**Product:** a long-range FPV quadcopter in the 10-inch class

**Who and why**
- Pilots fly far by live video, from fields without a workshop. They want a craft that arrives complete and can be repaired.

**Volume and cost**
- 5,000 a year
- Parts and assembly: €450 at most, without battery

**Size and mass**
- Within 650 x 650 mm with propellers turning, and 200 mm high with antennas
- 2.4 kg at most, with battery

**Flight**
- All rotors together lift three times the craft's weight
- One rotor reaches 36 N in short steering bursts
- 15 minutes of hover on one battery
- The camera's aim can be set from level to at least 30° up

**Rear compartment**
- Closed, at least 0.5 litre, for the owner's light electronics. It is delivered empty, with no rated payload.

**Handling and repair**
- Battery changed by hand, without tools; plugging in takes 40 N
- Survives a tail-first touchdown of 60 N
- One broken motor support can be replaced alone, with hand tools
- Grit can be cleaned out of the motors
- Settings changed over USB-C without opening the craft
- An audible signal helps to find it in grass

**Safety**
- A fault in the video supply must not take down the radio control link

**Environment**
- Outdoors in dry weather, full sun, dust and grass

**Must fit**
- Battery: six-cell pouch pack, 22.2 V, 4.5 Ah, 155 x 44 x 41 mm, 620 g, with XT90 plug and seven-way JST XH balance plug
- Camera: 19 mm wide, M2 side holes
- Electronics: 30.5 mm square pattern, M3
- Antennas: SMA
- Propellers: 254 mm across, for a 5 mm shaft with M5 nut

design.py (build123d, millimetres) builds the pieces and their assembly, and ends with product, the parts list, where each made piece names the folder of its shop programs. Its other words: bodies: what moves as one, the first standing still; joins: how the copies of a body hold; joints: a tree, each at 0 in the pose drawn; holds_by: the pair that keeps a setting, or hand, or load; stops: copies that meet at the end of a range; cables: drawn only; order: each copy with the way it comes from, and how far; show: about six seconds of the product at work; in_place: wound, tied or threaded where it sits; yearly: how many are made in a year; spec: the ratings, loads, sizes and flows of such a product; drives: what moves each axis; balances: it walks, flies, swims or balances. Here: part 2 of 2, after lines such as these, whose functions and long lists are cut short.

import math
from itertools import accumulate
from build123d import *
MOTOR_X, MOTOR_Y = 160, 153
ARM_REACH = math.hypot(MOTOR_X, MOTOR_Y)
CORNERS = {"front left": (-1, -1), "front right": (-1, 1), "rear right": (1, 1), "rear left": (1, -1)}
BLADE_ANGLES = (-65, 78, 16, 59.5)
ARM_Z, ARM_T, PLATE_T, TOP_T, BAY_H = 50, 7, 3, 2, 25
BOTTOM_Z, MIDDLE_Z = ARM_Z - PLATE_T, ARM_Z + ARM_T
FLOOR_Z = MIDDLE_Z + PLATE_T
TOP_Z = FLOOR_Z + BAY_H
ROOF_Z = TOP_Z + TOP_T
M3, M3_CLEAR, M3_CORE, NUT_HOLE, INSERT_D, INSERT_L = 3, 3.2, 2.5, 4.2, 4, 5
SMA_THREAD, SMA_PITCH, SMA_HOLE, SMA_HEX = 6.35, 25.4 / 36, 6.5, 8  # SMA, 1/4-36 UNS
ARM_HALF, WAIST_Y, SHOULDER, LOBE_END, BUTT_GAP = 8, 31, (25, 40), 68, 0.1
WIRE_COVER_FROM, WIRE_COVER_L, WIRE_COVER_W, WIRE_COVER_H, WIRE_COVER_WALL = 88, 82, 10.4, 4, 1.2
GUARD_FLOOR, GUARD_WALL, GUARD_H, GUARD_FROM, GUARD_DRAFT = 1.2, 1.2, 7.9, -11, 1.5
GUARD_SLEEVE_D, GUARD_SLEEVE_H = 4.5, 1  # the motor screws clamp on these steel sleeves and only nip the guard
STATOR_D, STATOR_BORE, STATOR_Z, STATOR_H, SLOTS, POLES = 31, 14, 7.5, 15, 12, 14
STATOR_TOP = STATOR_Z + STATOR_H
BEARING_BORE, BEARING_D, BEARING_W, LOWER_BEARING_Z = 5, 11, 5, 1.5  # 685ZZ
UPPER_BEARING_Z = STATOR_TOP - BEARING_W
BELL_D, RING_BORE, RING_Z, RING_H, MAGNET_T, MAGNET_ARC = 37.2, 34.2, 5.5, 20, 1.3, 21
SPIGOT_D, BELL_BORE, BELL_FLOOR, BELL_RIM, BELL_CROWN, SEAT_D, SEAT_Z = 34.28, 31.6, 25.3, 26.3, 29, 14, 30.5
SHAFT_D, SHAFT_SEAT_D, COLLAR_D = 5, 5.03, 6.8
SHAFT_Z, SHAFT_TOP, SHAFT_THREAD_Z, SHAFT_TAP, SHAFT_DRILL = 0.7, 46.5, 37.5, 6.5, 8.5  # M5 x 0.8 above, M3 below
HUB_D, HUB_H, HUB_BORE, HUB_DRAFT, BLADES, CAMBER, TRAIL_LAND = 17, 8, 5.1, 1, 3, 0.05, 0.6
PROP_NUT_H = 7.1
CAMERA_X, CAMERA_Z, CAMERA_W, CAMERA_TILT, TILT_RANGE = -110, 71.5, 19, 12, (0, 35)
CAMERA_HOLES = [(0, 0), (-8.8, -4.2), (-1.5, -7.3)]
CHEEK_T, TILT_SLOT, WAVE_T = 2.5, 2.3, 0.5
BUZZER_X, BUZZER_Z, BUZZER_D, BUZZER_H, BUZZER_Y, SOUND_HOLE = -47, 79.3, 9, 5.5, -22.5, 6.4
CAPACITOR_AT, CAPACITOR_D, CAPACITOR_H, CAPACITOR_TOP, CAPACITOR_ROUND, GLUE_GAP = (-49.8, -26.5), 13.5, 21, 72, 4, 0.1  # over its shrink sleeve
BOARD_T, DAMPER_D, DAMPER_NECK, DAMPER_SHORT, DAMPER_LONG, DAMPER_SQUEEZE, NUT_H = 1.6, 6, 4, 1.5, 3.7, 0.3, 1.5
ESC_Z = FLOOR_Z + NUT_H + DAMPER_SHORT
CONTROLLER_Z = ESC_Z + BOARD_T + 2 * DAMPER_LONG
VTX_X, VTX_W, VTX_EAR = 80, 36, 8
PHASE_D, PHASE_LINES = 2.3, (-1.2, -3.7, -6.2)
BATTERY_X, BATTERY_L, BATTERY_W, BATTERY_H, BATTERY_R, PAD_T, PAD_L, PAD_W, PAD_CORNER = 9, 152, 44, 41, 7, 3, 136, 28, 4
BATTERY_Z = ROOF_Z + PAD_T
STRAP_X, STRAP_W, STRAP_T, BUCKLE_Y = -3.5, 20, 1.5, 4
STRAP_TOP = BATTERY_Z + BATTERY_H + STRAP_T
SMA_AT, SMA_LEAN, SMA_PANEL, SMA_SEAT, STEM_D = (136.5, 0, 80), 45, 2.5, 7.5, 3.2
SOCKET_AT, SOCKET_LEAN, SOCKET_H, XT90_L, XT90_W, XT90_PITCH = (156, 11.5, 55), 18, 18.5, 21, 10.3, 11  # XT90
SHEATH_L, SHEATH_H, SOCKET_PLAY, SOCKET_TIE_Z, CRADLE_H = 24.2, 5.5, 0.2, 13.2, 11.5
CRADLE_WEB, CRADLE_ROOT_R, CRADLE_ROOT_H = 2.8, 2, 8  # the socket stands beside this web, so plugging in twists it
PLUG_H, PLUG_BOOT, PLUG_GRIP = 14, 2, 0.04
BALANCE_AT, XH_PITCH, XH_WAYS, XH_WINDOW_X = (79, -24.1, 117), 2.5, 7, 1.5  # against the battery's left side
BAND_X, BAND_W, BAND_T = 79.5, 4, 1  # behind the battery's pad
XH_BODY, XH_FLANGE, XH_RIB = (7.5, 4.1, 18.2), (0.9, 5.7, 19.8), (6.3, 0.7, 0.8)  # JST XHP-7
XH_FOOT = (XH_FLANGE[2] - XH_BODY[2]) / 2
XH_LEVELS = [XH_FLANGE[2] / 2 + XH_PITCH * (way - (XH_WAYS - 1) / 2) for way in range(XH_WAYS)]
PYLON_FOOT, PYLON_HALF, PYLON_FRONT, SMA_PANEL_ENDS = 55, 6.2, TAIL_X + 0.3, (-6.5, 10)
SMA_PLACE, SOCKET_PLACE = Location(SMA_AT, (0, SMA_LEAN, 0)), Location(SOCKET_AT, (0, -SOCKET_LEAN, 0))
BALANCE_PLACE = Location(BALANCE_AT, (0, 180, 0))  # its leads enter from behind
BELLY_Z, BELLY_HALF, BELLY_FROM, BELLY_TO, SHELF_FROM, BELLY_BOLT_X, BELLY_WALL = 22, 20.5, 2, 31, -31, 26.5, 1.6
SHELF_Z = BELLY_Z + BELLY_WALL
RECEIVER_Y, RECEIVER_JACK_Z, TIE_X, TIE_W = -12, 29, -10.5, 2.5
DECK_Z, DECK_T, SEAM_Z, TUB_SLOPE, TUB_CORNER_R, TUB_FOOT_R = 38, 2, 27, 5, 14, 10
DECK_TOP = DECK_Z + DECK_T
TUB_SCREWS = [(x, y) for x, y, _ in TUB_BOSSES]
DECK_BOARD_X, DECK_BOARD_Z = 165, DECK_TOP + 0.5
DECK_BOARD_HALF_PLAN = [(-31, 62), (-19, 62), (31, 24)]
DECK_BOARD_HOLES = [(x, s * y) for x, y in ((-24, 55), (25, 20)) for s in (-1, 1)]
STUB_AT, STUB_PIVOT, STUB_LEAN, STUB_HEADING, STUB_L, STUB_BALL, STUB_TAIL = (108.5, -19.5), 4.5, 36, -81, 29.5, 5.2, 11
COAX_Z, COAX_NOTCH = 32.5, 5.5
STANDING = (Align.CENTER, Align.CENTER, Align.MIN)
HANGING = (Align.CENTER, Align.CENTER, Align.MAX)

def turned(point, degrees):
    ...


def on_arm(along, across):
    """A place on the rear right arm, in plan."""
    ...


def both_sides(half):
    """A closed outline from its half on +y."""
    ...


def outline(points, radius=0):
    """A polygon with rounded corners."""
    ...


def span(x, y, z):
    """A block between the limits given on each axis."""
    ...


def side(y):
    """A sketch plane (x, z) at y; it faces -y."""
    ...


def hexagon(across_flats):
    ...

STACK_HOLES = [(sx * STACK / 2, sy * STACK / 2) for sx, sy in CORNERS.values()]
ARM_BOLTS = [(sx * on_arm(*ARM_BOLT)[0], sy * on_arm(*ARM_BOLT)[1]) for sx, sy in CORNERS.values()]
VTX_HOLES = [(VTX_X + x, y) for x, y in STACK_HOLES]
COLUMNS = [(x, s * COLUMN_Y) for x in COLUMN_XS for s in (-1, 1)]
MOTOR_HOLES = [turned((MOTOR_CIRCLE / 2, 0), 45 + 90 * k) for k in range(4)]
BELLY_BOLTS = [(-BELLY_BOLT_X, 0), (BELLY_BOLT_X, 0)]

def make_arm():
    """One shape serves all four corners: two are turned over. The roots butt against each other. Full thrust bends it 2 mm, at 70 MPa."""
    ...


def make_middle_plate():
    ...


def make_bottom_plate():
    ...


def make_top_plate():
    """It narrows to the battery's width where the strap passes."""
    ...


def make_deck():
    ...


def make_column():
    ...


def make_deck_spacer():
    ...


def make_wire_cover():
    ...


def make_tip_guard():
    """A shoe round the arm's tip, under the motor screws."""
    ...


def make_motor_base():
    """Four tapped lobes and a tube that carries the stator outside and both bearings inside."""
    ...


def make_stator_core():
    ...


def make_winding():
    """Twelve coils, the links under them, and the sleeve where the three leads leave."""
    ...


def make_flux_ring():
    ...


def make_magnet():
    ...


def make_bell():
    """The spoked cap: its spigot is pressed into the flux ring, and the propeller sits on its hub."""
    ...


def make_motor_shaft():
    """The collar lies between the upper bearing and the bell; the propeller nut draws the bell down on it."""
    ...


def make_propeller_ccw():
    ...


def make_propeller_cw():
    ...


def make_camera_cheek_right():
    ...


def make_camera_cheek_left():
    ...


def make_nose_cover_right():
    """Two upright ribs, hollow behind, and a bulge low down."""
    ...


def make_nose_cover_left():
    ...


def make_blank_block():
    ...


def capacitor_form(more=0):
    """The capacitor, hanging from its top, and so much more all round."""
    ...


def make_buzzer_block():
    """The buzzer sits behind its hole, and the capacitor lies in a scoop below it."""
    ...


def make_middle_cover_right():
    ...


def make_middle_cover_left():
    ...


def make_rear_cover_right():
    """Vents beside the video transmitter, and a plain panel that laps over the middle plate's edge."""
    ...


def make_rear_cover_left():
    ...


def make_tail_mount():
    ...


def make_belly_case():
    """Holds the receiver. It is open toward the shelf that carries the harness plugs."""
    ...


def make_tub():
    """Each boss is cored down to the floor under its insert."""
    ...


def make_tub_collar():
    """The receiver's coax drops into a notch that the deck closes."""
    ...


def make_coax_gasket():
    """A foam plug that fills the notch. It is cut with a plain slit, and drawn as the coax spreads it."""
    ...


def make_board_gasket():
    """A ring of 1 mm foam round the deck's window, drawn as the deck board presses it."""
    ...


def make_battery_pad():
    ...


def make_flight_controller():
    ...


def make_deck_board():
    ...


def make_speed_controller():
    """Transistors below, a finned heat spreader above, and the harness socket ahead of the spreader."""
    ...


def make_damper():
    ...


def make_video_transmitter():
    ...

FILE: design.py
def make_receiver():
    with BuildPart() as receiver:
        add(span((-24, 0), (-6.5, 6.5), (SHELF_Z - RECEIVER_JACK_Z, 4)))
        chamfer(receiver.edges(), 1)
        with Locations(Plane.YZ):
            Cylinder(SMA_THREAD / 2, 12, align=STANDING)
    return receiver.part


def make_harness_plug():
    with BuildPart() as plug:
        Box(10, 5, 3, align=STANDING)
        with Locations((0, 0, 3)):
            Box(4, 3, 0.6, align=STANDING)
    return plug.part


def make_camera():
    """Looks along -x and pivots about y."""
    half = CAMERA_W / 2
    with BuildPart() as camera:
        extrude(side(0) * outline([(6, -half), (6, half), (-9, half), (-11.5, 7), (-11.5, -7), (-9, -half)]), half, both=True)
        with Locations(Plane.YZ.offset(-11.5)):
            Cylinder(5.5, 2.5, align=HANGING)
        with Locations(Plane.YZ.offset(-14)):
            Cylinder(6.5, 3, align=HANGING)
        with Locations(Plane.YZ.offset(-17)):
            Cone(5.3, 4, 0.8, align=STANDING, mode=Mode.SUBTRACT)
        for y in (-half, half):
            with Locations(*(side(y) * Pos(*hole) for hole in CAMERA_HOLES)):
                Cylinder(1, 8, mode=Mode.SUBTRACT)
    return camera.part


def make_buzzer():
    with BuildPart() as buzzer:
        Cylinder(BUZZER_D / 2, BUZZER_H, align=HANGING)
        Cylinder(1, 2, align=HANGING, mode=Mode.SUBTRACT)
    return buzzer.part


def make_capacitor():
    """A can in a black shrink sleeve."""
    with BuildPart() as capacitor:
        add(capacitor_form())
        fillet(capacitor.edges().sort_by(Axis.Z)[0], 1.5)
    return capacitor.part


def make_battery():
    """Six pouch cells in shrink wrap, which draws in round both ends."""
    with BuildPart() as battery:
        with BuildSketch(Plane.YZ), Locations((0, BATTERY_H / 2)):
            RectangleRounded(BATTERY_W, BATTERY_H, BATTERY_R)
        extrude(amount=BATTERY_L / 2 - 1, both=True)
        fillet(battery.edges().filter_by(Axis.X, reverse=True), 2)
        for way in (-1, 1):
            for x, less in ((BATTERY_L / 2 - 1, 7), (BATTERY_L / 2 + 1.5, 14)):
                with BuildSketch(Plane.YZ.offset(way * x)), Locations((0, BATTERY_H / 2)):
                    RectangleRounded(BATTERY_W - less, BATTERY_H - less, BATTERY_R)
            loft()
    return battery.part


def make_strap():
    """Round the battery and the top plate; its tail goes through the buckle and back on itself down the left side."""
    height = STRAP_TOP - STRAP_T - TOP_Z
    with BuildSketch() as inside:
        Rectangle(BATTERY_W, height, align=(Align.CENTER, Align.MIN))
        fillet(inside.vertices().group_by(Axis.Y)[-1], BATTERY_R)
    with BuildPart() as strap:
        with BuildSketch(Plane.YZ):
            offset(inside.sketch, 2 * STRAP_T)
            add(outline([(-BATTERY_W, 4), (-BATTERY_W, 2 * height), (0, 2 * height), (0, 4)]), mode=Mode.INTERSECT)
            offset(inside.sketch, STRAP_T, mode=Mode.ADD)
            with Locations((BUCKLE_Y, height + STRAP_T + 1)):
                Circle(2.4)
            add(outline([(-4, height + 1), (BUCKLE_Y, height + 1), (BUCKLE_Y, height + STRAP_T + 3.3), (-4, height + 2 * STRAP_T)]))
            with Locations((BUCKLE_Y, height + STRAP_T + 1)):
                Circle(1.05, mode=Mode.SUBTRACT)
            add(inside.sketch, mode=Mode.SUBTRACT)
        extrude(amount=STRAP_W / 2, both=True)
    return strap.part


def make_buckle():
    with BuildPart() as buckle:
        with BuildSketch(Plane.YZ):
            Circle(1)
        with BuildSketch(mode=Mode.PRIVATE) as loop:
            RectangleRounded(25, 13, 2, align=(Align.CENTER, Align.MIN))
        sweep(path=loop.sketch.wire())
    return buckle.part


def make_balance_band():
    """Stretched round the battery and the balance plug on its left side."""
    half, out = BATTERY_W / 2, BALANCE_AT[1] - XH_BODY[1] / 2 - XH_RIB[1]
    inside = [(half, 0), (half, BATTERY_H), (-half, BATTERY_H), (out, 28), (out, 5), (-half, 0)]
    with BuildPart() as band:
        with BuildSketch(Plane.YZ):
            offset(outline(inside, 6), BAND_T)
            add(outline(inside, 6), mode=Mode.SUBTRACT)
        extrude(amount=BAND_W / 2, both=True)
    return band.part


def cable_tie(inside, head):
    """A band round that outline (y, z), with its head at the place given."""
    with BuildPart() as tie:
        with BuildSketch(Plane.YZ):
            offset(outline(inside), 1)
            add(outline(inside), mode=Mode.SUBTRACT)
        extrude(amount=TIE_W / 2, both=True)
        with Locations((0, *head)):
            Box(4.4, 3.2, 4.5)
    return tie.part


def make_cable_tie():
    edge = WAIST_Y + (abs(TIE_X) + TIE_W / 2) * (SHOULDER[1] - WAIST_Y) / SHOULDER[0]
    return cable_tie([(-edge, FLOOR_Z), (-edge, BOTTOM_Z), (-BELLY_HALF, BELLY_Z), (BELLY_HALF, BELLY_Z), (edge, BOTTOM_Z), (edge, FLOOR_Z)], (-edge - 2.4, FLOOR_Z - 1.8))


def make_socket_tie():
    half, web, face = XT90_L / 2, PYLON_HALF - CRADLE_WEB - SOCKET_AT[1], XT90_W / 2
    return cable_tie([(web, -half), (face, -half), (face, half), (web, half)], (face + 2.4, 0))


def xt90_plan(length, width):
    """The keyed outline of an XT90."""
    return outline(both_sides([(-length / 2, width / 2), (length / 2 - 3, width / 2), (length / 2, width / 2 - 3)]))


def make_power_socket():
    with BuildPart() as socket:
        Box(SHEATH_L, XT90_W, SHEATH_H, align=STANDING)
        extrude(xt90_plan(XT90_L, XT90_W), SOCKET_H)
        extrude(Plane.XY.offset(SOCKET_H) * xt90_plan(XT90_L - 2, XT90_W - 2), -9, mode=Mode.SUBTRACT)
    return socket.part


def make_battery_plug():
    with BuildPart() as plug:
        extrude(xt90_plan(XT90_L, XT90_W), PLUG_H)
        extrude(xt90_plan(XT90_L - 2, XT90_W - 2 + PLUG_GRIP), -8.8)
        with Locations((0, 0, PLUG_H)), GridLocations(XT90_PITCH, 1, 2, 1):
            Cylinder(3.2, PLUG_BOOT, align=STANDING)
        with Locations((-1, 0, PLUG_H / 2)), GridLocations(1, XT90_W, 1, 2):
            Box(12, 1, 7, mode=Mode.SUBTRACT)
    return plug.part


def make_balance_plug():
    """The leads enter at the flange; two ribs key it."""
    length, width, height = XH_BODY
    entry = -length / 2
    with BuildPart() as plug:
        with Locations((0, 0, XH_FOOT)):
            Box(length, width, height, align=STANDING)
        add(span((entry, entry + XH_FLANGE[0]), (width / 2 - XH_FLANGE[1], width / 2), (0, XH_FLANGE[2])))
        for z in (XH_FOOT, XH_FOOT + height - XH_RIB[2]):
            add(span((entry, entry + XH_RIB[0]), (-width / 2 - XH_RIB[1], -width / 2), (z, z + XH_RIB[2])))
        with Locations(*((XH_WINDOW_X, -width / 2, z) for z in XH_LEVELS)):
            Box(2, 1.6, 1.2, mode=Mode.SUBTRACT)
    return plug.part


def make_sma_jack():
    with BuildPart() as jack:
        extrude(hexagon(SMA_HEX), -2)
        Cylinder(2, 7, align=HANGING)
        Cylinder(SMA_THREAD / 2, SMA_SEAT + 5, align=STANDING)
    return jack.part


def make_sma_nut():
    with BuildPart() as nut:
        extrude(hexagon(SMA_HEX), 2)
        Hole(SMA_THREAD / 2)
    return nut.part


def make_antenna_plug():
    """The coupling nut and ferrule of an SMA plug."""
    with BuildPart() as coupling:
        Cylinder(3.9, 2, align=STANDING)
        extrude(Plane.XY.offset(2) * hexagon(SMA_HEX), 6)
        Cylinder(2.4, 10, align=STANDING)
        Cylinder(SMA_THREAD / 2, 5, align=STANDING, mode=Mode.SUBTRACT)
        with Locations((0, 0, 10)):
            Cylinder(STEM_D / 2, 3, align=HANGING, mode=Mode.SUBTRACT)
    return coupling.part


def make_video_antenna():
    """A semi-rigid stem, bent aft, with a round cap."""
    with BuildPart() as antenna:
        with BuildLine(Plane.XZ) as stem:
            straight = Line((0, 7), (0, 22.5))
            bend = JernArc(straight @ 1, straight % 1, 190, -26)
            Line(bend @ 1, bend @ 1 + (bend % 1) * 13)
        with BuildSketch(Plane.XY.offset(7)):
            Circle(STEM_D / 2)
        sweep()
        path = stem.wire()
        with BuildPart(Plane(path @ 1, z_dir=path % 1), mode=Mode.PRIVATE) as cap:
            with Locations((0, 0, -1)):
                Cylinder(9, 17, align=STANDING)
            fillet(cap.edges().filter_by(GeomType.CIRCLE), 5)
        add(cap.part)
    return antenna.part


def make_stub_base():
    """A low swivel, whose threaded shank goes through the deck."""
    with BuildPart() as base:
        revolve(Plane.XZ * outline([(0, -STUB_TAIL), (2, -STUB_TAIL), (2, -7), (SMA_THREAD / 2, -7), (SMA_THREAD / 2, 0), (4.6, 0), (4.6, 2), (3.4, STUB_PIVOT - 0.5),
                                    (0, STUB_PIVOT - 0.5)]), Axis.Z)
        with Locations((0, 0, STUB_PIVOT)):
            Sphere(STUB_BALL / 2, mode=Mode.SUBTRACT)
    return base.part


def make_stub_antenna():
    with BuildPart() as antenna:
        Sphere(STUB_BALL / 2)
        Cylinder(2.2, STUB_L, align=STANDING)
        with Locations((0, 0, STUB_L)):
            Cylinder(3.2, 3, align=HANGING)
            Cylinder(1.2, 1, align=HANGING, mode=Mode.SUBTRACT)
    return antenna.part


# Standard parts

def button_screw(length):
    """ISO 7380 M3."""
    with BuildPart() as screw:
        with BuildSketch(Plane.XZ):
            with BuildLine():
                Polyline((1.3, 1.65), (0, 1.65), (0, -length), (1.15, -length), (1.5, 0.35 - length), (1.5, 0), (2.85, 0), (2.85, 0.25))
                RadiusArc((2.85, 0.25), (1.3, 1.65), -3.2)
            make_face()
        revolve(axis=Axis.Z)
        extrude(Plane.XY.offset(0.6) * hexagon(2), 2, mode=Mode.SUBTRACT)
    return screw.part


def make_camera_screw():
    """ISO 4762 M2 x 6."""
    with BuildPart() as screw:
        Cylinder(1.9, 2, align=STANDING)
        Cylinder(1, 6, align=HANGING)
        extrude(Plane.XY.offset(0.9) * hexagon(1.5), 2, mode=Mode.SUBTRACT)
    return screw.part


def ring(outer, bore, height):
    with BuildPart() as part:
        Cylinder(outer / 2, height, align=STANDING)
        Hole(bore / 2)
    return part.part


def make_press_nut():
    with BuildPart() as nut:
        Cylinder(3.15, NUT_H, align=STANDING)
        Cylinder(NUT_HOLE / 2, 0.9, align=HANGING)
        Hole(M3 / 2)
    return nut.part


def make_insert():
    with BuildPart() as insert:
        Cylinder(INSERT_D / 2, INSERT_L, align=HANGING)
        Hole(M3 / 2)
    return insert.part


def make_stack_nut():
    with BuildPart() as nut:
        extrude(hexagon(5.5), 2.4)
        Cylinder(2.6, 4, align=STANDING)
        Hole(M3 / 2)
    return nut.part


def make_propeller_nut():
    with BuildPart() as nut:
        Cylinder(5.9, 1.1, align=STANDING)
        extrude(hexagon(8), 4.6)
        Cylinder(3.8, PROP_NUT_H, align=STANDING)
        fillet(nut.edges().group_by(Axis.Z)[-1], 0.8)
        Hole(SHAFT_D / 2)
    return nut.part


def make_o_ring():
    with BuildPart() as seal:
        Torus(3, 0.5)
    return seal.part


if __name__ == "__main__":
    FLIP = Rot(180, 0, 0)
    on = lambda places, z, turn=Rot(): [Pos(x, y, z) * turn for x, y in places]
    headings = [math.degrees(math.atan2(sy * MOTOR_Y, sx * MOTOR_X)) for sx, sy in CORNERS.values()]
    axes = [Pos(sx * MOTOR_X, sy * MOTOR_Y, MIDDLE_Z) for sx, sy in CORNERS.values()]
    motors = [axis * Rot(0, 0, heading) for axis, heading in zip(axes, headings)]
    rotors = [axis * Rot(0, 0, angle) for axis, angle in zip(axes, BLADE_ANGLES)]
    arms = [Pos(0, 0, ARM_Z + ARM_T / 2) * Rot(0, 0, heading) * Rot(90 - 90 * sx * sy, 0, 0) for heading, (sx, sy) in zip(headings, CORNERS.values())]
    up = lambda places, z: [place * Pos(0, 0, z) for place in places]
    bay, tilt = Pos(0, 0, FLOOR_Z), Location((CAMERA_X, 0, CAMERA_Z), (0, CAMERA_TILT, 0))
    stub = Pos(*STUB_AT, DECK_TOP)
    board_holes = [(DECK_BOARD_X + x, y) for x, y in DECK_BOARD_HOLES]
    motor_bolts = [motor * Pos(x, y, -ARM_T - GUARD_SLEEVE_H) for motor in motors for x, y in MOTOR_HOLES]
    camera_bolts = [tilt * Pos(x, s * (CAMERA_W / 2 + CHEEK_T), z) * Rot(-90 * s, 0, 0) for s in (-1, 1) for x, z in CAMERA_HOLES]
    bearings = [place for motor in motors for place in (motor * Pos(0, 0, LOWER_BEARING_Z), motor * Pos(0, 0, UPPER_BEARING_Z))]

    arm, column, spacer, wire_cover, guard = make_arm(), make_column(), make_deck_spacer(), make_wire_cover(), make_tip_guard()
    base, core, winding, flux_ring, magnet = make_motor_base(), make_stator_core(), make_winding(), make_flux_ring(), make_magnet()
    bell, shaft, propeller_cw, propeller_ccw = make_bell(), make_motor_shaft(), make_propeller_cw(), make_propeller_ccw()
    inner_ring, outer_ring, washer = ring(6.9, BEARING_BORE, BEARING_W), ring(BEARING_D, 7.3, BEARING_W), ring(7, M3_CLEAR, 0.5)
    press_nut, insert, stack_nut, propeller_nut, o_ring = make_press_nut(), make_insert(), make_stack_nut(), make_propeller_nut(), make_o_ring()
    damper, harness_plug, jack_nut, antenna_plug = make_damper(), make_harness_plug(), make_sma_nut(), make_antenna_plug()
    screw, camera_screw = {length: button_screw(length) for length in (6, 8, 12, 16, 20, 30, 35)}, make_camera_screw()
    sleeve, wave_washer = ring(GUARD_SLEEVE_D, M3_CLEAR, GUARD_SLEEVE_H), ring(5, 2.2, WAVE_T)

    assembly = Compound(children=[
        Pos(0, 0, MIDDLE_Z) * make_middle_plate(),  # Middle plate-1
        Pos(0, 0, BOTTOM_Z) * make_bottom_plate(),  # Bottom plate-1
        Pos(0, 0, TOP_Z) * make_top_plate(),  # Top plate-1
        *[place * arm for place in arms],  # Arm
        *[place * column for place in on(COLUMNS, FLOOR_Z)],  # Column
        *[place * press_nut for place in on(STACK_HOLES + ARM_BOLTS, FLOOR_Z) + on(BELLY_BOLTS, ARM_Z) + on(board_holes, DECK_Z, FLIP)],  # Press nut
        *[place * screw[35] for place in on(STACK_HOLES, BOTTOM_Z, FLIP)],  # Stack screw
        *[place * screw[16] for place in on(ARM_BOLTS, BOTTOM_Z, FLIP)],  # Arm screw
        *[place * screw[8] for place in on(COLUMNS, MIDDLE_Z, FLIP) + on(COLUMNS, ROOF_Z)],  # Column screw
        *[Rot(0, 0, heading) * Pos(WIRE_COVER_FROM, 0, MIDDLE_Z) * wire_cover for heading in headings],  # Wire cover
        *[place * guard for place in up(motors, -ARM_T - GUARD_FLOOR)],  # Tip guard
        *[place * sleeve for place in motor_bolts],  # Guard sleeve
        *[place * FLIP * screw[12] for place in motor_bolts],  # Motor screw
        *[place * base for place in motors],  # Motor base
        *[place * core for place in up(motors, STATOR_Z)],  # Stator core
        *[place * winding for place in up(motors, STATOR_Z)],  # Winding
        *[place * outer_ring for place in bearings],  # Bearing outer ring
        *[place * inner_ring for place in bearings],  # Bearing inner ring
        *[place * shaft for place in rotors],  # Motor shaft
        *[place * bell for place in rotors],  # Bell
        *[place * flux_ring for place in up(rotors, RING_Z)],  # Flux ring
        *[place * Rot(0, 0, 360 / POLES * pole) * magnet for place in up(rotors, STATOR_Z) for pole in range(POLES)],  # Magnet
        *[place * o_ring for place in up(rotors, (SHAFT_Z + LOWER_BEARING_Z) / 2)],  # Shaft O-ring
        *[place * washer for place in up(rotors, SHAFT_Z - 0.5)],  # Shaft washer
        *[place * FLIP * screw[6] for place in up(rotors, SHAFT_Z - 0.5)],  # Shaft screw
        *[place * propeller_cw for place in up(rotors[0::2], SEAT_Z)],  # Propeller CW
        *[place * propeller_ccw for place in up(rotors[1::2], SEAT_Z)],  # Propeller CCW
        *[place * propeller_nut for place in up(rotors, SEAT_Z + HUB_H)],  # Propeller nut
        Pos(0, 0, ESC_Z) * make_speed_controller(),  # Speed controller-1
        Pos(0, 0, CONTROLLER_Z) * make_flight_controller(),  # Flight controller-1
        *[place * damper for place in on(STACK_HOLES, ESC_Z) + on(STACK_HOLES, CONTROLLER_Z + BOARD_T, FLIP)],  # Damper
        *[place * stack_nut for place in on(STACK_HOLES, CONTROLLER_Z + BOARD_T + DAMPER_SHORT - DAMPER_SQUEEZE)],  # Stack nut
        Pos(VTX_X, 0, FLOOR_Z) * make_video_transmitter(),  # Video transmitter-1
        *[place * screw[16] for place in on(VTX_HOLES, FLOOR_Z + VTX_EAR)],  # Transmitter screw
        tilt * make_camera(),  # Camera-1
        *[place * wave_washer for place in camera_bolts],  # Camera washer
        *[place * camera_screw for place in up(camera_bolts, WAVE_T)],  # Camera screw
        bay * make_camera_cheek_left(),  # Camera cheek left-1
        bay * make_camera_cheek_right(),  # Camera cheek right-1
        bay * make_nose_cover_left(),  # Nose cover left-1
        bay * make_nose_cover_right(),  # Nose cover right-1
        bay * make_buzzer_block(),  # Buzzer block-1
        bay * make_blank_block(),  # Blank block-1
        bay * make_middle_cover_left(),  # Middle cover left-1
        bay * make_middle_cover_right(),  # Middle cover right-1
        bay * make_rear_cover_left(),  # Rear cover left-1
        bay * make_rear_cover_right(),  # Rear cover right-1
        Location((BUZZER_X, BUZZER_Y, BUZZER_Z), (90, 0, 0)) * make_buzzer(),  # Buzzer-1
        Pos(*CAPACITOR_AT, CAPACITOR_TOP) * make_capacitor(),  # Capacitor-1
        Pos() * make_tail_mount(),  # Tail mount-1
        SMA_PLACE * make_sma_jack(),  # Antenna jack-1
        *[place * jack_nut for place in (SMA_PLACE * Pos(0, 0, SMA_PANEL), stub * Pos(0, 0, -DECK_T) * FLIP)],  # Jack nut
        SMA_PLACE * Pos(0, 0, SMA_SEAT) * antenna_plug,  # Antenna plug-1
        SMA_PLACE * Pos(0, 0, SMA_SEAT) * make_video_antenna(),  # Video antenna-1
        stub * make_stub_base(),  # Stub base-1
        stub * Pos(0, 0, STUB_PIVOT) * Rot(0, 0, STUB_HEADING) * Rot(0, STUB_LEAN, 0) * make_stub_antenna(),  # Stub antenna-1
        SOCKET_PLACE * make_power_socket(),  # Power socket-1
        SOCKET_PLACE * Pos(0, 0, SOCKET_TIE_Z) * Rot(0, 90, 0) * make_socket_tie(),  # Socket tie-1
        SOCKET_PLACE * Pos(0, 0, SOCKET_H) * make_battery_plug(),  # Battery plug-1
        BALANCE_PLACE * make_balance_plug(),  # Balance plug-1
        Pos(BAND_X, 0, BATTERY_Z) * make_balance_band(),  # Balance band-1
        Pos(BATTERY_X, 0, ROOF_Z) * make_battery_pad(),  # Battery pad-1
        Pos(BATTERY_X, 0, BATTERY_Z) * make_battery(),  # Battery-1
        Pos(STRAP_X, 0, TOP_Z) * make_strap(),  # Strap-1
        Pos(STRAP_X, BUCKLE_Y, STRAP_TOP + 1) * make_buckle(),  # Buckle-1
        Pos() * make_belly_case(),  # Belly case-1
        *[place * washer for place in on(BELLY_BOLTS, BELLY_Z, FLIP)],  # Belly washer
        *[place * screw[30] for place in on(BELLY_BOLTS, BELLY_Z - 0.5, FLIP)],  # Belly screw
        Pos(BELLY_TO - 4, RECEIVER_Y, RECEIVER_JACK_Z) * make_receiver(),  # Receiver-1
        Location((BELLY_TO + 3, RECEIVER_Y, RECEIVER_JACK_Z), (0, 90, 0)) * antenna_plug,  # Coax plug-1
        *[Pos(x, 2.5 - BELLY_HALF, SHELF_Z) * harness_plug for x in (-20, -3.6)],  # Harness plug
        Pos(TIE_X, 0, 0) * make_cable_tie(),  # Cable tie-1
        Pos(0, 0, DECK_Z) * make_deck(),  # Deck-1
        *[place * spacer for place in on(VTX_HOLES, DECK_TOP)],  # Deck spacer
        *[place * screw[8] for place in on(VTX_HOLES, DECK_Z, FLIP)],  # Deck screw
        Pos(DECK_BOARD_X, 0, DECK_BOARD_Z) * make_deck_board(),  # Deck board-1
        Pos(DECK_BOARD_X, 0, DECK_TOP) * make_board_gasket(),  # Board gasket-1
        *[place * washer for place in on(board_holes, DECK_TOP)],  # Board washer
        *[place * screw[6] for place in on(board_holes, DECK_BOARD_Z + BOARD_T)],  # Board screw
        Pos() * make_tub_collar(),  # Tub collar-1
        Pos() * make_coax_gasket(),  # Coax gasket-1
        Pos() * make_tub(),  # Tub-1
        *[place * insert for place in on(TUB_SCREWS, SEAM_Z)],  # Tub insert
        *[place * screw[20] for place in on(TUB_SCREWS, DECK_TOP)],  # Tub screw
    ])


def copies(piece, first, last=None):
    """The names of a piece's copies from first to last."""
    return [f"{piece}-{n}" for n in range(first, (last or first) + 1)]


def made(name, material, finish, **more):
    return {name: {"folder": name.lower().replace(" ", "_"), "material": material, "finish": finish, **more}}


def bought(name, sold_as, finish, **more):
    return {name: {"bought": sold_as, "finish": finish, **more}}


def thread(male, d, pitch, start, end):
    return {"male": male, "d": d, "pitch": pitch, "from": list(start), "to": list(end)}


def course(points):
    """The points, and at each the heading from the one before to the one after."""
    spots = [Vector(p) for p in points]
    legs = [(b - a).normalized() for a, b in zip(spots, spots[1:])]
    return spots, [legs[0], *((a + b).normalized() for a, b in zip(legs, legs[1:])), legs[-1]]


def lead(d, finish, *points, starts_on="frame"):
    """A cable through the points."""
    spots, ways = course(points)
    bodies = [starts_on, *["frame"] * (len(spots) - 1)]
    return {"d": d, "finish": finish, "through": [[body, [round(v, 2) for v in spot], [round(v, 3) for v in way]] for body, spot, way in zip(bodies, spots, ways)]}


def bundle(count, d, finish, across, *points):
    """Wires side by side, which start spread along across."""
    spots, ways = course(points)
    _, *sides = accumulate(ways, lambda last, way: (last - way * last.dot(way)).normalized(), initial=Vector(across))
    return [lead(d, finish, *(spot + aside * (d + 0.1) * (n - (count - 1) / 2) for spot, aside in zip(spots, sides))) for n in range(count)]


def phase_lead(sx, sy, across):
    on_board, on_plate, on_top = (z + PHASE_D / 2 + 0.1 for z in (ESC_Z + BOARD_T, FLOOR_Z, MIDDLE_Z))
    middle = across - PHASE_LINES[1]
    way = [(27, across, on_board), (35, across, on_board), (39, across, on_board - 0.3), (56, across, on_plate + 0.3), (LOBE_END - 2, across, on_plate + 0.2),
           (LOBE_END + 2, across + 0.3, on_plate + 0.1), (WIRE_COVER_FROM - 4, middle - 0.2, on_top + 0.1), (WIRE_COVER_FROM - 1, middle, on_top),
           (WIRE_COVER_FROM + 3, middle, on_top), (ARM_REACH - 13.5, middle, on_top)]
    return lead(PHASE_D, "black rubber", *((sx * on_arm(u, v)[0], sy * on_arm(u, v)[1], z) for u, v, z in way))


def balance_lead(way):
    """One of seven, counted from the bottom. They leave the pack as a ribbon and turn back to their plug on its left side."""
    end, before = ((BALANCE_PLACE * Pos(-XH_BODY[0] / 2 - back, 0, XH_LEVELS[-1 - way])).position for back in (0, 2.5))
    pale = way == XH_WAYS - 1
    start = 100 + 2.1 * way
    turn = (start + end.Z) / 2
    return lead(1.8 if pale else 1.4, "#e3c3cb rubber" if pale else "black rubber", (PACK_END, -11, start), (90.5, -11, start),
                (95.1, -12.9, turn), (97, -17.5, turn), (95.1, -22.2, turn), (90.5, end.Y, end.Z), before, end)


def on_socket(along, across, up):
    return (SOCKET_PLACE * Pos(along, across, up)).position


def rotor_copies(n):
    propeller = f"Propeller CW-{(n + 1) // 2}" if n % 2 else f"Propeller CCW-{n // 2}"
    return [*(f"{piece}-{n}" for piece in ("Motor shaft", "Bell", "Flux ring", "Shaft O-ring", "Shaft washer", "Shaft screw", "Propeller nut")), propeller,
            *copies("Bearing inner ring", 2 * n - 1, 2 * n), *copies("Magnet", POLES * (n - 1) + 1, POLES * n)]


def put(names, way, travel):
    return {"put": names, "from": list(way), "travel": travel}


def motor_steps(n):
    """The bearings are pressed in by their outer rings. The rotor, its magnets spaced by a jig, is balanced and then slides into them."""
    bearing = lambda k: [f"Bearing outer ring-{k}", f"Bearing inner ring-{k}"]
    rotor = [{"put": [f"Bell-{n}"]}, put([f"Motor shaft-{n}"], BELOW, 30), put([f"Flux ring-{n}"], BELOW, 30),
             put(copies("Magnet", POLES * (n - 1) + 1, POLES * n), BELOW, 25)]
    motor = [{"put": [f"Motor base-{n}"]}, put(bearing(2 * n - 1), BELOW, 10), put(bearing(2 * n), ABOVE, 10),
             put([f"Stator core-{n}", f"Winding-{n}"], ABOVE, 30), put([f"@rotor {n}"], ABOVE, 30),
             put([f"Shaft O-ring-{n}"], BELOW, 8), put([f"Shaft washer-{n}"], BELOW, 8), put([f"Shaft screw-{n}"], BELOW, 12)]
    return [{"group": f"rotor {n}", "steps": rotor}, {"group": f"motor {n}", "steps": motor}, put([f"@motor {n}"], ABOVE, 20)]


ABOVE, BELOW, LEFT, RIGHT, AFT = (0, 0, 1), (0, 0, -1), (0, -1, 0), (0, 1, 0), (1, 0, 0)
UP_TAIL, UP_SOCKET = ((math.sin(math.radians(angle)), 0, math.cos(math.radians(angle))) for angle in (SMA_LEAN, -SOCKET_LEAN))
ANODISED, MOULDED, PALE, BLACK = "#26262a anodised", "#3d3f46 plastic", "#e8e6ea rubber", "black rubber"
MOTORS = range(1, 5)

STATOR = "wound stator 3115 of a brushless motor, 12 slots, 900 rpm/V, 25 V 62 A"
STUB = "2.4 GHz stub antenna on a bulkhead swivel"
PACK = "LiPo battery 6S 22.2 V 4500 mAh 60C with JST XHP-7 balance plug"
STRAP = "hook-and-loop battery strap 20 x 250 with buckle"
SCREWS = {"Stack screw": 35, "Arm screw": 16, "Column screw": 8, "Motor screw": 12, "Shaft screw": 6, "Transmitter screw": 16,
          "Belly screw": 30, "Deck screw": 8, "Board screw": 6, "Tub screw": 20}
MOULDINGS = ["Camera cheek left", "Camera cheek right", "Nose cover left", "Nose cover right", "Buzzer block", "Blank block", "Middle cover left",
             "Middle cover right", "Rear cover left", "Rear cover right", "Tail mount", "Belly case", "Tub collar", "Tub"]
CAMERA_BACK = [(CAMERA_X + x, 0, CAMERA_Z + z) for x, z in (turned((reach, 3), -CAMERA_TILT) for reach in (6, 16))]
SLEEVE_START = (5, -9, 44.3)
PLUG_TOP, PACK_END = SOCKET_H + PLUG_H + PLUG_BOOT, BATTERY_X + BATTERY_L / 2 + 1.5
SOCKETS_X, INSIDE_PLUGS, ON_SHELF = DECK_BOARD_X + DECK_BOARD_HALF_PLAN[0][0] + 1.5, 5 - BELLY_HALF, SHELF_Z + 1.8
ON_CONTROLLER, ON_DECK_BOARD = CONTROLLER_Z + BOARD_T + 1.2, DECK_BOARD_Z + BOARD_T + 1.2

product = {
    "name": "FPV quadcopter, 10 inch",
    "yearly": 5000,
    "balances": True,  # it flies; on the ground it rests 11 degrees nose down, on the two front guards and the tub
    "pieces": {
        **{name: entry for plate in ("Middle plate", "Bottom plate", "Top plate", "Arm", "Deck") for name, entry in made(plate, "aluminium 7075-T6", ANODISED).items()},
        **{name: entry for part in MOULDINGS for name, entry in made(part, "ASA", MOULDED).items()},
        **made("Column", "aluminium 6061-T6", ANODISED),
        **made("Deck spacer", "aluminium 6061-T6", ANODISED),
        **made("Wire cover", "ABS", "#2c2d32 plastic"),
        **made("Tip guard", "TPU", MOULDED),
        **made("Motor base", "aluminium 7075-T6", ANODISED),
        **made("Bell", "aluminium 7075-T6", ANODISED),
        **made("Flux ring", "structural steel S355", "blackened steel"),
        **made("Motor shaft", "alloy steel 42CrMo4", "blackened steel"),
        **made("Propeller CW", "PA6-GF30", "#3a3c44 plastic"),
        **made("Propeller CCW", "PA6-GF30", "#3a3c44 plastic"),
        **made("Battery pad", "rubber EPDM", BLACK),
        **made("Board gasket", "rubber EPDM", BLACK),  # both gaskets are closed-cell foam
        **made("Coax gasket", "rubber EPDM", BLACK),
        **made("Flight controller", "FR4", "black plastic"),
        **made("Deck board", "FR4", "black plastic"),
        **{name: {"bought": f"ISO7380 M3x{length}"} for name, length in SCREWS.items()},
        "Camera screw": {"bought": "ISO4762 M2x6"},
        "Stack nut": {"bought": "ISO10511 M3"},
        "Tub insert": {"bought": f"INSERT M3x{INSERT_L}"},
        "Shaft washer": {"bought": "ISO7089 M3"},
        "Belly washer": {"bought": "ISO7089 M3"},
        "Camera washer": {"bought": "DIN137 M2"},
        "Board washer": {"bought": "NYLON M3"},
        "Shaft O-ring": {"bought": "ORING 5x1"},
        "Bearing outer ring": {"bought": "BEARING 685"},
        "Bearing inner ring": {"bought": "BEARING 685"},
        **bought("Press nut", "knurled self-clinching nut M3, hardened, for sheet to 90 HRB", "stainless steel", material="stainless steel", grams=0.33,
                 threads=[thread(False, 3, 0.5, (0, 0, NUT_H), (0, 0, -0.9))]),
        **bought("Propeller nut", "flange lock nut with nylon insert DIN 6926 M5", "zinc steel", material="steel", grams=2, threads=[thread(False, 5, 0.8, (0, 0, 0), (0, 0, PROP_NUT_H))]),
        **bought("Guard sleeve", "steel spacer sleeve 4.5 x 3.2 x 1", "zinc steel", material="steel", grams=0.06),
        **bought("Stator core", STATOR, "dark grey paint", material="steel", grams=43),
        **bought("Winding", STATOR, "copper", material="copper", grams=17),
        **bought("Magnet", "arc magnet N52SH 15 x 6 x 1.3", "nickel", material="neodymium", grams=0.88),
        **bought("Speed controller", "four-channel brushless speed controller 25 V, 65 A a channel, with current sensor and current limit, 30.5 mm holes",
                 "black plastic", material="FR4", grams=28),
        **bought("Damper", "silicone damper grommet M3", "#b03028 rubber", material="silicone", grams=0.15),
        **bought("Video transmitter", "5.8 GHz video transmitter 10 V 6 W with heat sink, 30.5 mm holes", "dark grey paint", material="aluminium", grams=24),
        **bought("Receiver", "radio control receiver 5 V 0.5 W with SMA jack", "black plastic", material="ABS", grams=7,
                 threads=[thread(True, SMA_THREAD, SMA_PITCH, (6, 0, 0), (12, 0, 0))]),
        **bought("Harness plug", "JST GH inline connector, four ways", "white plastic", material="PA6", grams=0.4),
        **bought("Camera", "FPV camera 19 mm, 5 V 0.6 W", "black plastic", material="ABS", grams=9,
                 threads=[thread(False, 2, 0.4, (x, s * CAMERA_W / 2, z), (x, s * (CAMERA_W / 2 - 4), z)) for s in (-1, 1) for x, z in CAMERA_HOLES]),
        **bought("Buzzer", "buzzer 9 mm, 5 V 0.15 W", "black plastic", material="ABS", grams=0.8),
        **bought("Capacitor", "low-ESR electrolytic capacitor 1000 uF 35 V, 12.5 x 20, in a shrink sleeve", "black plastic", material="aluminium", grams=4),
        **bought("Antenna jack", "SMA bulkhead jack", "brass", material="brass", grams=3.5, threads=[thread(True, SMA_THREAD, SMA_PITCH, (0, 0, 0), (0, 0, SMA_SEAT + 5))]),
        **bought("Jack nut", "SMA panel nut 1/4-36", "brass", material="brass", grams=0.4, threads=[thread(False, SMA_THREAD, SMA_PITCH, (0, 0, 0), (0, 0, 2))]),
        **{name: entry for plug in ("Antenna plug", "Coax plug") for name, entry in
           bought(plug, "SMA crimp plug", "nickel", material="brass", grams=2.5, threads=[thread(False, SMA_THREAD, SMA_PITCH, (0, 0, 0), (0, 0, 5))]).items()},
        **bought("Video antenna", "5.8 GHz circular antenna on a 115 mm semi-rigid stem", "#55565c plastic", material="copper", grams=11),
        **bought("Stub base", STUB, "nickel", material="brass", grams=3.5, threads=[thread(True, SMA_THREAD, SMA_PITCH, (0, 0, 0), (0, 0, -7))]),
        **bought("Stub antenna", STUB, "#55565c plastic", material="copper", grams=2),
        **bought("Power socket", "XT90 male connector with side-entry sheath, 90 A", "black plastic", material="PA6", grams=7.5),
        **bought("Battery plug", "XT90-S anti-spark female connector, 90 A", "#d9cfcf plastic", material="PA6", grams=8),
        **bought("Balance plug", PACK, "white plastic", material="PA6", grams=1),
        **bought("Battery", PACK, "black plastic", material="lithium polymer cells", grams=620),
        **bought("Strap", STRAP, "black fabric", material="fabric", grams=6, flexible=True),
        **bought("Buckle", STRAP, "steel", material="steel", grams=2),
        **bought("Balance band", "silicone band 45 mm across, 4 x 1", BLACK, material="silicone", grams=0.8, flexible=True),
        **bought("Cable tie", "cable tie 2.5 x 250", "black plastic", material="PA6", grams=0.6, flexible=True),
        **bought("Socket tie", "cable tie 2.5 x 100", "black plastic", material="PA6", grams=0.3, flexible=True),
    },
    "bodies": {"frame": ["Middle plate-1"], **{f"{corner} rotor": rotor_copies(n) for n, corner in zip(MOTORS, CORNERS)},
               "camera": ["Camera-1", *copies("Camera screw", 1, 6), *copies("Camera washer", 1, 6)]},
    "joins": [
        # The nuts are clinched in after anodising, and the inserts are knurled and melted in; both are drawn plain
        *([nut, plate, "press"] for plate, first, last in (("Middle plate-1", 1, 8), ("Bottom plate-1", 9, 10), ("Deck-1", 11, 14)) for nut in copies("Press nut", first, last)),
        *([insert, "Tub-1", "press"] for insert in copies("Tub insert", 1, 6)),
        # The flux ring and the bearings' outer rings are both pressed and bonded
        *([f"{a}-{n}", f"{b}-{n}", how] for n in MOTORS for a, b, how in (("Stator core", "Motor base", "glue"), ("Bell", "Motor shaft", "press"), ("Flux ring", "Bell", "press"))),
        *([race, f"Motor base-{n}", "press"] for n in MOTORS for race in copies("Bearing outer ring", 2 * n - 1, 2 * n)),
        *([magnet, f"Flux ring-{n}", "glue"] for n in MOTORS for magnet in copies("Magnet", POLES * (n - 1) + 1, POLES * n)),
        ["Buzzer-1", "Buzzer block-1", "glue"], ["Capacitor-1", "Buzzer block-1", "glue"],
        # These lie on double-sided tape and peel off for service
        *([f"Wire cover-{n}", f"Arm-{n}", "glue"] for n in MOTORS),
        *([part, "Belly case-1", "glue"] for part in ("Receiver-1", *copies("Harness plug", 1, 2))),
        ["Battery pad-1", "Top plate-1", "glue"],
        ["Board gasket-1", "Deck-1", "glue"], ["Coax gasket-1", "Tub collar-1", "glue"],
        ["Battery plug-1", "Power socket-1", "press"],  # its sprung contacts hold it, and it is pulled after each flight
        ["Video antenna-1", "Antenna plug-1", "crimp"],  # the antenna is sold with its plug on
        ["Strap-1", "Battery-1", "tie"], ["Strap-1", "Top plate-1", "tie"],  # it closes by hook and loop
        ["Balance band-1", "Battery-1", "tie"], ["Balance band-1", "Balance plug-1", "tie"],  # the plug pulls out for charging
        ["Cable tie-1", "Belly case-1", "tie"], ["Cable tie-1", "Middle plate-1", "tie"],
        ["Socket tie-1", "Power socket-1", "tie"], ["Socket tie-1", "Tail mount-1", "tie"],
    ],
    "joints": [
        *({"name": corner, "type": "hinge", "on": "frame", "moves": f"{corner} rotor", "at": [sx * MOTOR_X, sy * MOTOR_Y, MIDDLE_Z + STATOR_TOP], "axis": [0, 0, -sx * sy]}
          for corner, (sx, sy) in CORNERS.items()),
        {"name": "camera tilt", "type": "hinge", "on": "frame", "moves": "camera", "at": [CAMERA_X, 0, CAMERA_Z], "axis": [0, 1, 0],
         "range": [tilt - CAMERA_TILT for tilt in TILT_RANGE], "holds_by": ["Camera screw-2", "Camera cheek left-1"]},  # set with its six screws slackened
    ],
    "stops": [{"joint": "camera tilt", "at": tilt - CAMERA_TILT, "between": ["Camera screw-2", "Camera cheek left-1"]} for tilt in TILT_RANGE],
    "drives": [{"joint": corner, "by": [f"Stator core-{n}", f"Flux ring-{n}"], "rated": 0.35, "peak": 0.62, "speed": 13200 * 6} for n, corner in zip(MOTORS, CORNERS)],
    # Rails
    #   pack, 22.2 V (25.2 V full), 16 A in hover, 82 A with all four motors at their rated torque, limited to 90 A in all:
    #     XT90 and two 12 AWG silicone leads to the speed controller, with its capacitor; the eight-way harness takes 0.5 A on to the flight controller
    #   pack, fused at 0.75 A on the flight controller: two leads to the deck board, which feeds only the video side
    #   10 V 0.6 A, deck board: video transmitter.  5 V 0.12 A, deck board: camera, through the rear harness plug
    #   5 V 0.6 A and 3.3 V 0.3 A, flight controller, fused at 0.5 A: receiver, buzzer, and its own processor, gyro, barometer, overlay and log
    # Each motor: one 65 A channel and three 18 AWG silicone leads; it brakes electrically and senses by back-EMF, so it has no brake or encoder.
    # A motor's 62 A peak is for steering, a second at a time, and takes 48 A of the pack's 90 A; all four at that limit give 21 N each, four times the weight.
    # Camera, buzzer, receiver (through the front harness plug) and transmitter each have a keyed socket on the flight controller.
    # Nothing cuts the pack off in flight: it has no fuse, protection board or low-voltage cut-off. The flight controller warns at 3.5 V a cell, and lands the craft by itself at 3.3 V.
    # The radio's switch stops the motors; the XT90 isolates all. Thin leads that run together are drawn as one cable
    "cables": [
        *(phase_lead(sx, sy, across) for sx, sy in CORNERS.values() for across in PHASE_LINES),
        lead(4.4, "#e3c3cb rubber", (PACK_END, 8, 117.5), (112, 9, 117.3), (128, 10, 114.8), (139.5, 11, 107.5), (147.2, SOCKET_AT[1], 97.5), on_socket(XT90_PITCH / 2, 0, PLUG_TOP)),
        lead(4.4, BLACK, (PACK_END, 11, 101), (104, 11.5, 99), (120, 11.5, 98), (132, 11.5, 96.5), on_socket(-XT90_PITCH / 2, 0, PLUG_TOP + 5), on_socket(-XT90_PITCH / 2, 0, PLUG_TOP)),
        *(balance_lead(way) for way in range(XH_WAYS)),
        lead(4.4, "red rubber", on_socket(-SHEATH_L / 2, -2.4, SHEATH_H / 2), (139, 9, 53.5), (131.5, 9, 57.5), (124, 9, 65), (115, 8.8, 68), (104, 8.4, 72.8),
             (94, 3.4, 76.6), (66, -2, 77), (44, -3.5, 71), (31, -3.5, 67.2), (22, -3.5, 66.9)),
        lead(4.4, BLACK, on_socket(-SHEATH_L / 2, 2.4, SHEATH_H / 2), (139, 14, 53.5), (131.5, 14, 59), (125, 13, 69), (115, 10.4, 75.5), (98, 9.5, 78.5),
             (66, 5, 77.5), (44, 3.5, 71), (31, 3.5, 67.2), (22, 3.5, 66.9)),
        *bundle(2, 1.6, PALE, (1, 1.7, 0), (*CAPACITOR_AT, CAPACITOR_TOP - CAPACITOR_H), (-50.3, -26, 47.5), (-52, -23, 44.5), (-51, -17.5, 45.5), (-45.5, -9, 51), (-43, -7, 58),
                (-40.5, -7, 63.2), (-35, -7.5, 65.6), (-24, -8, 65.6)),
        lead(1, PALE, (-17.2, 0, 66), (-24, 0, 65.6), *((-30 + x, 0, 68.8 + z) for x, z in (turned((3.6, 0), -90 - 45 * k) for k in range(5))), (-24, 0, 71.6), (-19.5, 0, CONTROLLER_Z - 1)),
        lead(2, BLACK, *CAMERA_BACK, (-78, 6, 68), (-60, 7, 73), (-40, 7, 75), (-19.5, 7, ON_CONTROLLER), starts_on="camera"),
        lead(1.6, BLACK, (BUZZER_X, BUZZER_Y + BUZZER_H, BUZZER_Z), (-46, -12, 79), (-39, -7.5, 77.5), (-28, -7.5, 75), (-19.5, -7.5, ON_CONTROLLER)),
        lead(2, BLACK, (19.5, -6.5, ON_CONTROLLER), (28, -7.5, 74.8), (38, -10, 73), (52, -10, 66), (VTX_X - VTX_W / 2 - 0.5, -10, 65)),
        lead(2, BLACK, (-19.5, -0.5, ON_CONTROLLER), (-33, -0.5, 75), (-42, -0.5, 68), (-45, -1, 55), (-41, -4, 42), (-30, -8, 32), (-23, -11, 27), (-20.5, INSIDE_PLUGS, ON_SHELF)),
        *bundle(3, 1.2, PALE, ABOVE, (-25, -18, ON_SHELF + 0.3), (-33, -15.3, 26), (-40, -14, 27), (-44.3, -15.5, 28), (-46, -19.5, 28.7), (-44.3, -23.3, 29), (-40, -24.8, 29),
                (-32, -24.6, 29), (-15, -24, 33.5),
                (-3, -21.5, 41), (4, -15, 42), (8, -11, 38.5), (9, -10, RECEIVER_JACK_Z + 4)),
        lead(2, BLACK, (SOCKETS_X, 8, ON_DECK_BOARD), (120, 6, 42.6), (80, -2, 42), (45, -8, 43), (30, -8.5, 43.3), (20, -6.5, 43), (6, -3, 37), (-2, -5, 29.5), (-3.6, -10.5, 26),
             (-3.6, INSIDE_PLUGS, ON_SHELF)),
        # The camera's supply leaves the rear harness plug as two pale wires, and runs on under the nose in one black sleeve
        *bundle(2, 1.2, PALE, AFT, (-3, -19.5, SHELF_Z + 3), (0, -22.3, 31), (5, -23.5, 38), (9.5, -21.5, 43), (12.5, -16.5, 44.2), (10.5, -11, 44.3), SLEEVE_START),
        lead(2, BLACK, *((x, -4, z) for x, _, z in CAMERA_BACK), (-87, -4.5, 65.5), (-84, -5.5, 57), (-79, -8, 51), (-71, -10, 48.3), (-58, -10, 44.8), (-48, -10.5, 42.8),
             (-38, -10, 43), (-25, -8.5, 44.3), (-5, -8.5, 44.3), SLEEVE_START, starts_on="camera"),
        *bundle(2, 1.4, BLACK, RIGHT, (19.2, 7.4, ON_CONTROLLER + 0.5), (27, 8.2, 74.8), (34, 9, 71), (39.5, 7, 64.5), (44, 4, 58), (51, 0.5, 51), (66, -6, 46), (79, -18, 42.4),
                (90, -35, 41.6), (105, -40, 41.6), (118, -34, 42.4), (127, -25.5, ON_DECK_BOARD + 0.3), (SOCKETS_X, -24, ON_DECK_BOARD + 0.3)),
        lead(2, "#e3c3cb rubber", (SOCKETS_X, -8, ON_DECK_BOARD), (126, -8.5, 45.5), (122.3, -8.7, 52), (121.3, -8.7, 60), (117.4, -8.7, 66.2), (107, -8.7, 66),
             (VTX_X + VTX_W / 2 + 0.5, -8.7, 65)),
        lead(2.5, BLACK, (VTX_X + VTX_W / 2 + 0.5, 0, 65), (104, 0, 65.6), (112, 0, 66.2), (123, 0, 68.4), (128.5, 0, 72), Vector(SMA_AT) - Vector(UP_TAIL) * 7),
        lead(2.5, BLACK, (BELLY_TO + 10, RECEIVER_Y, RECEIVER_JACK_Z), (45, RECEIVER_Y, RECEIVER_JACK_Z + 0.2), (55, RECEIVER_Y, COAX_Z - 0.2), (62, RECEIVER_Y, COAX_Z),
             (72, -12.5, 30), (84, -15, 20), (97, -17.5, 14.5), (107, -19.2, 20), (*STUB_AT, DECK_TOP - STUB_TAIL)),
    ],
    # Every screw that goes into metal takes thread-locking compound.
    "order": [
        {"put": ["Middle plate-1"]},
        put(copies("Press nut", 1, 8), ABOVE, 10),
        *(put([name], BELOW, 15) for name in copies("Arm", 1, 4)),
        {"group": "bottom", "steps": [{"put": ["Bottom plate-1"]}, put(copies("Press nut", 9, 10), ABOVE, 10)]},
        put(["@bottom"], BELOW, 15),
        put(copies("Stack screw", 1, 4) + copies("Arm screw", 1, 4), BELOW, 40),
        put(copies("Column", 1, 8), ABOVE, 10),
        put(copies("Column screw", 1, 8), BELOW, 20),
        *(step for n in MOTORS for step in motor_steps(n)),
        put(copies("Tip guard", 1, 4), BELOW, 15),
        put(copies("Guard sleeve", 1, 16), BELOW, 8),
        put(copies("Motor screw", 1, 16), BELOW, 20),
        put(copies("Wire cover", 1, 4), ABOVE, 10),
        {"group": "deck", "steps": [
            {"put": ["Deck-1"]}, put(copies("Press nut", 11, 14), BELOW, 10), put(copies("Deck spacer", 1, 4), ABOVE, 10), put(copies("Deck screw", 1, 4), BELOW, 15),
            put(["Stub base-1", "Stub antenna-1"], ABOVE, 15), put(["Jack nut-2"], BELOW, 15),
            put(copies("Board washer", 1, 4), ABOVE, 10), put(["Board gasket-1"], ABOVE, 10), put(["Deck board-1"], ABOVE, 10), put(copies("Board screw", 1, 4), ABOVE, 15)]},
        put(["@deck"], BELOW, 40),
        put(["Video transmitter-1"], ABOVE, 30),
        put(copies("Transmitter screw", 1, 4), ABOVE, 30),
        {"group": "speed controller", "steps": [{"put": ["Speed controller-1"]}, put(copies("Damper", 1, 4), ABOVE, 10)]},
        put(["@speed controller"], ABOVE, 30),
        {"group": "buzzer", "steps": [{"put": ["Buzzer block-1"]}, put(["Buzzer-1"], RIGHT, 12), put(["Capacitor-1"], LEFT, 15)]},
        put(["@buzzer"], ABOVE, 40),
        put(["Blank block-1"], ABOVE, 30),
        {"group": "tail", "steps": [
            {"put": ["Tail mount-1"]}, {"put": ["Antenna jack-1"], "path": [[-9.6, 0, -9.6], [0, 0, -35]]}, put(["Jack nut-1"], UP_TAIL, 15),
            put(["Power socket-1"], RIGHT, 20), {"put": ["Socket tie-1"], "in_place": "tied"}, put(["Rear cover left-1"], LEFT, 15), put(["Rear cover right-1"], RIGHT, 15)]},
        put(["@tail"], ABOVE, 40),
        # The leads of the motors, the capacitor and the power socket are soldered now, while the speed controller lies open from above and both sides.
        {"group": "flight controller", "steps": [{"put": ["Flight controller-1"]}, put(copies("Damper", 5, 8), BELOW, 10)]},
        put(["@flight controller"], ABOVE, 25),
        put(copies("Stack nut", 1, 4), ABOVE, 15),
        {"group": "belly", "steps": [
            {"put": ["Belly case-1"]}, {"put": ["Receiver-1"], "path": [[-14, 0, 0], [0, 0, 30]]}, put(["Coax plug-1"], AFT, 10), put(copies("Harness plug", 1, 2), ABOVE, 10)]},
        put(["@belly"], BELOW, 30),
        put(copies("Belly washer", 1, 2), BELOW, 8),
        put(copies("Belly screw", 1, 2), BELOW, 35),
        {"put": ["Cable tie-1"], "in_place": "tied"},
        {"group": "tub", "steps": [{"put": ["Tub-1"]}, put(copies("Tub insert", 1, 6), ABOVE, 10), put(["Tub collar-1"], ABOVE, 10), put(["Coax gasket-1"], ABOVE, 12)]},
        put(["@tub"], BELOW, 40),
        put(copies("Tub screw", 1, 6), ABOVE, 25),
        {"group": "nose", "steps": [
            {"put": ["Camera-1"]}, put(["Camera cheek left-1"], LEFT, 10), put(["Camera cheek right-1"], RIGHT, 10),
            put(copies("Camera washer", 1, 3), LEFT, 15), put(copies("Camera washer", 4, 6), RIGHT, 15),
            put(copies("Camera screw", 1, 3), LEFT, 20), put(copies("Camera screw", 4, 6), RIGHT, 20)]},
        put(["@nose"], ABOVE, 30),
        *(put([f"{cover} cover left-1", f"{cover} cover right-1"], ABOVE, 35) for cover in ("Nose", "Middle")),
        put(["Top plate-1"], ABOVE, 10),
        put(copies("Column screw", 9, 16), ABOVE, 15),
        put(["Antenna plug-1"], UP_TAIL, 10),
        put(["Video antenna-1"], UP_TAIL, 10),
        put(["Battery pad-1"], ABOVE, 10),
        {"group": "battery", "steps": [{"put": ["Battery-1"]}, put(["Balance plug-1"], LEFT, 15), {"put": ["Balance band-1"], "in_place": "wound"}]},
        put(["@battery"], ABOVE, 20),
        put(["Buckle-1"], ABOVE, 10),
        {"put": ["Strap-1"], "in_place": "wound"},
        put(["Battery plug-1"], UP_SOCKET, 15),
        put(copies("Propeller CW", 1, 2) + copies("Propeller CCW", 1, 2), ABOVE, 25),  # each is trimmed and balanced first
        put(copies("Propeller nut", 1, 4), ABOVE, 15),
    ],
    "show": [
        {"move": {"camera tilt": TILT_RANGE[0] - CAMERA_TILT}, "seconds": 0.7},
        {"move": {corner: 360 for corner in CORNERS}, "seconds": 1.3},
        {"move": {"camera tilt": TILT_RANGE[1] - CAMERA_TILT, **{corner: 1440 for corner in CORNERS}}, "seconds": 1.5, "steady": True},
        {"move": {"camera tilt": 0, **{corner: 4320 for corner in CORNERS}}, "seconds": 2.5, "steady": True},
    ],
    "spec": {
        "grams": 1870,
        "volts": 22.2, "watts": 350, "run_hours": 0.25,  # in hover
        "loads": [*({"on": f"Motor base-{n}", "newtons": 36, "way": list(ABOVE)} for n in (1, 4)),  # full thrust, alike on the right side
                  {"on": "Tub-1", "newtons": 60, "way": list(ABOVE), "at": [180, 0, 0]},  # touching down tail first at 3 g
                  {"on": "Power socket-1", "newtons": 40, "way": [-v for v in UP_SOCKET]}],  # plugging in
    },
}
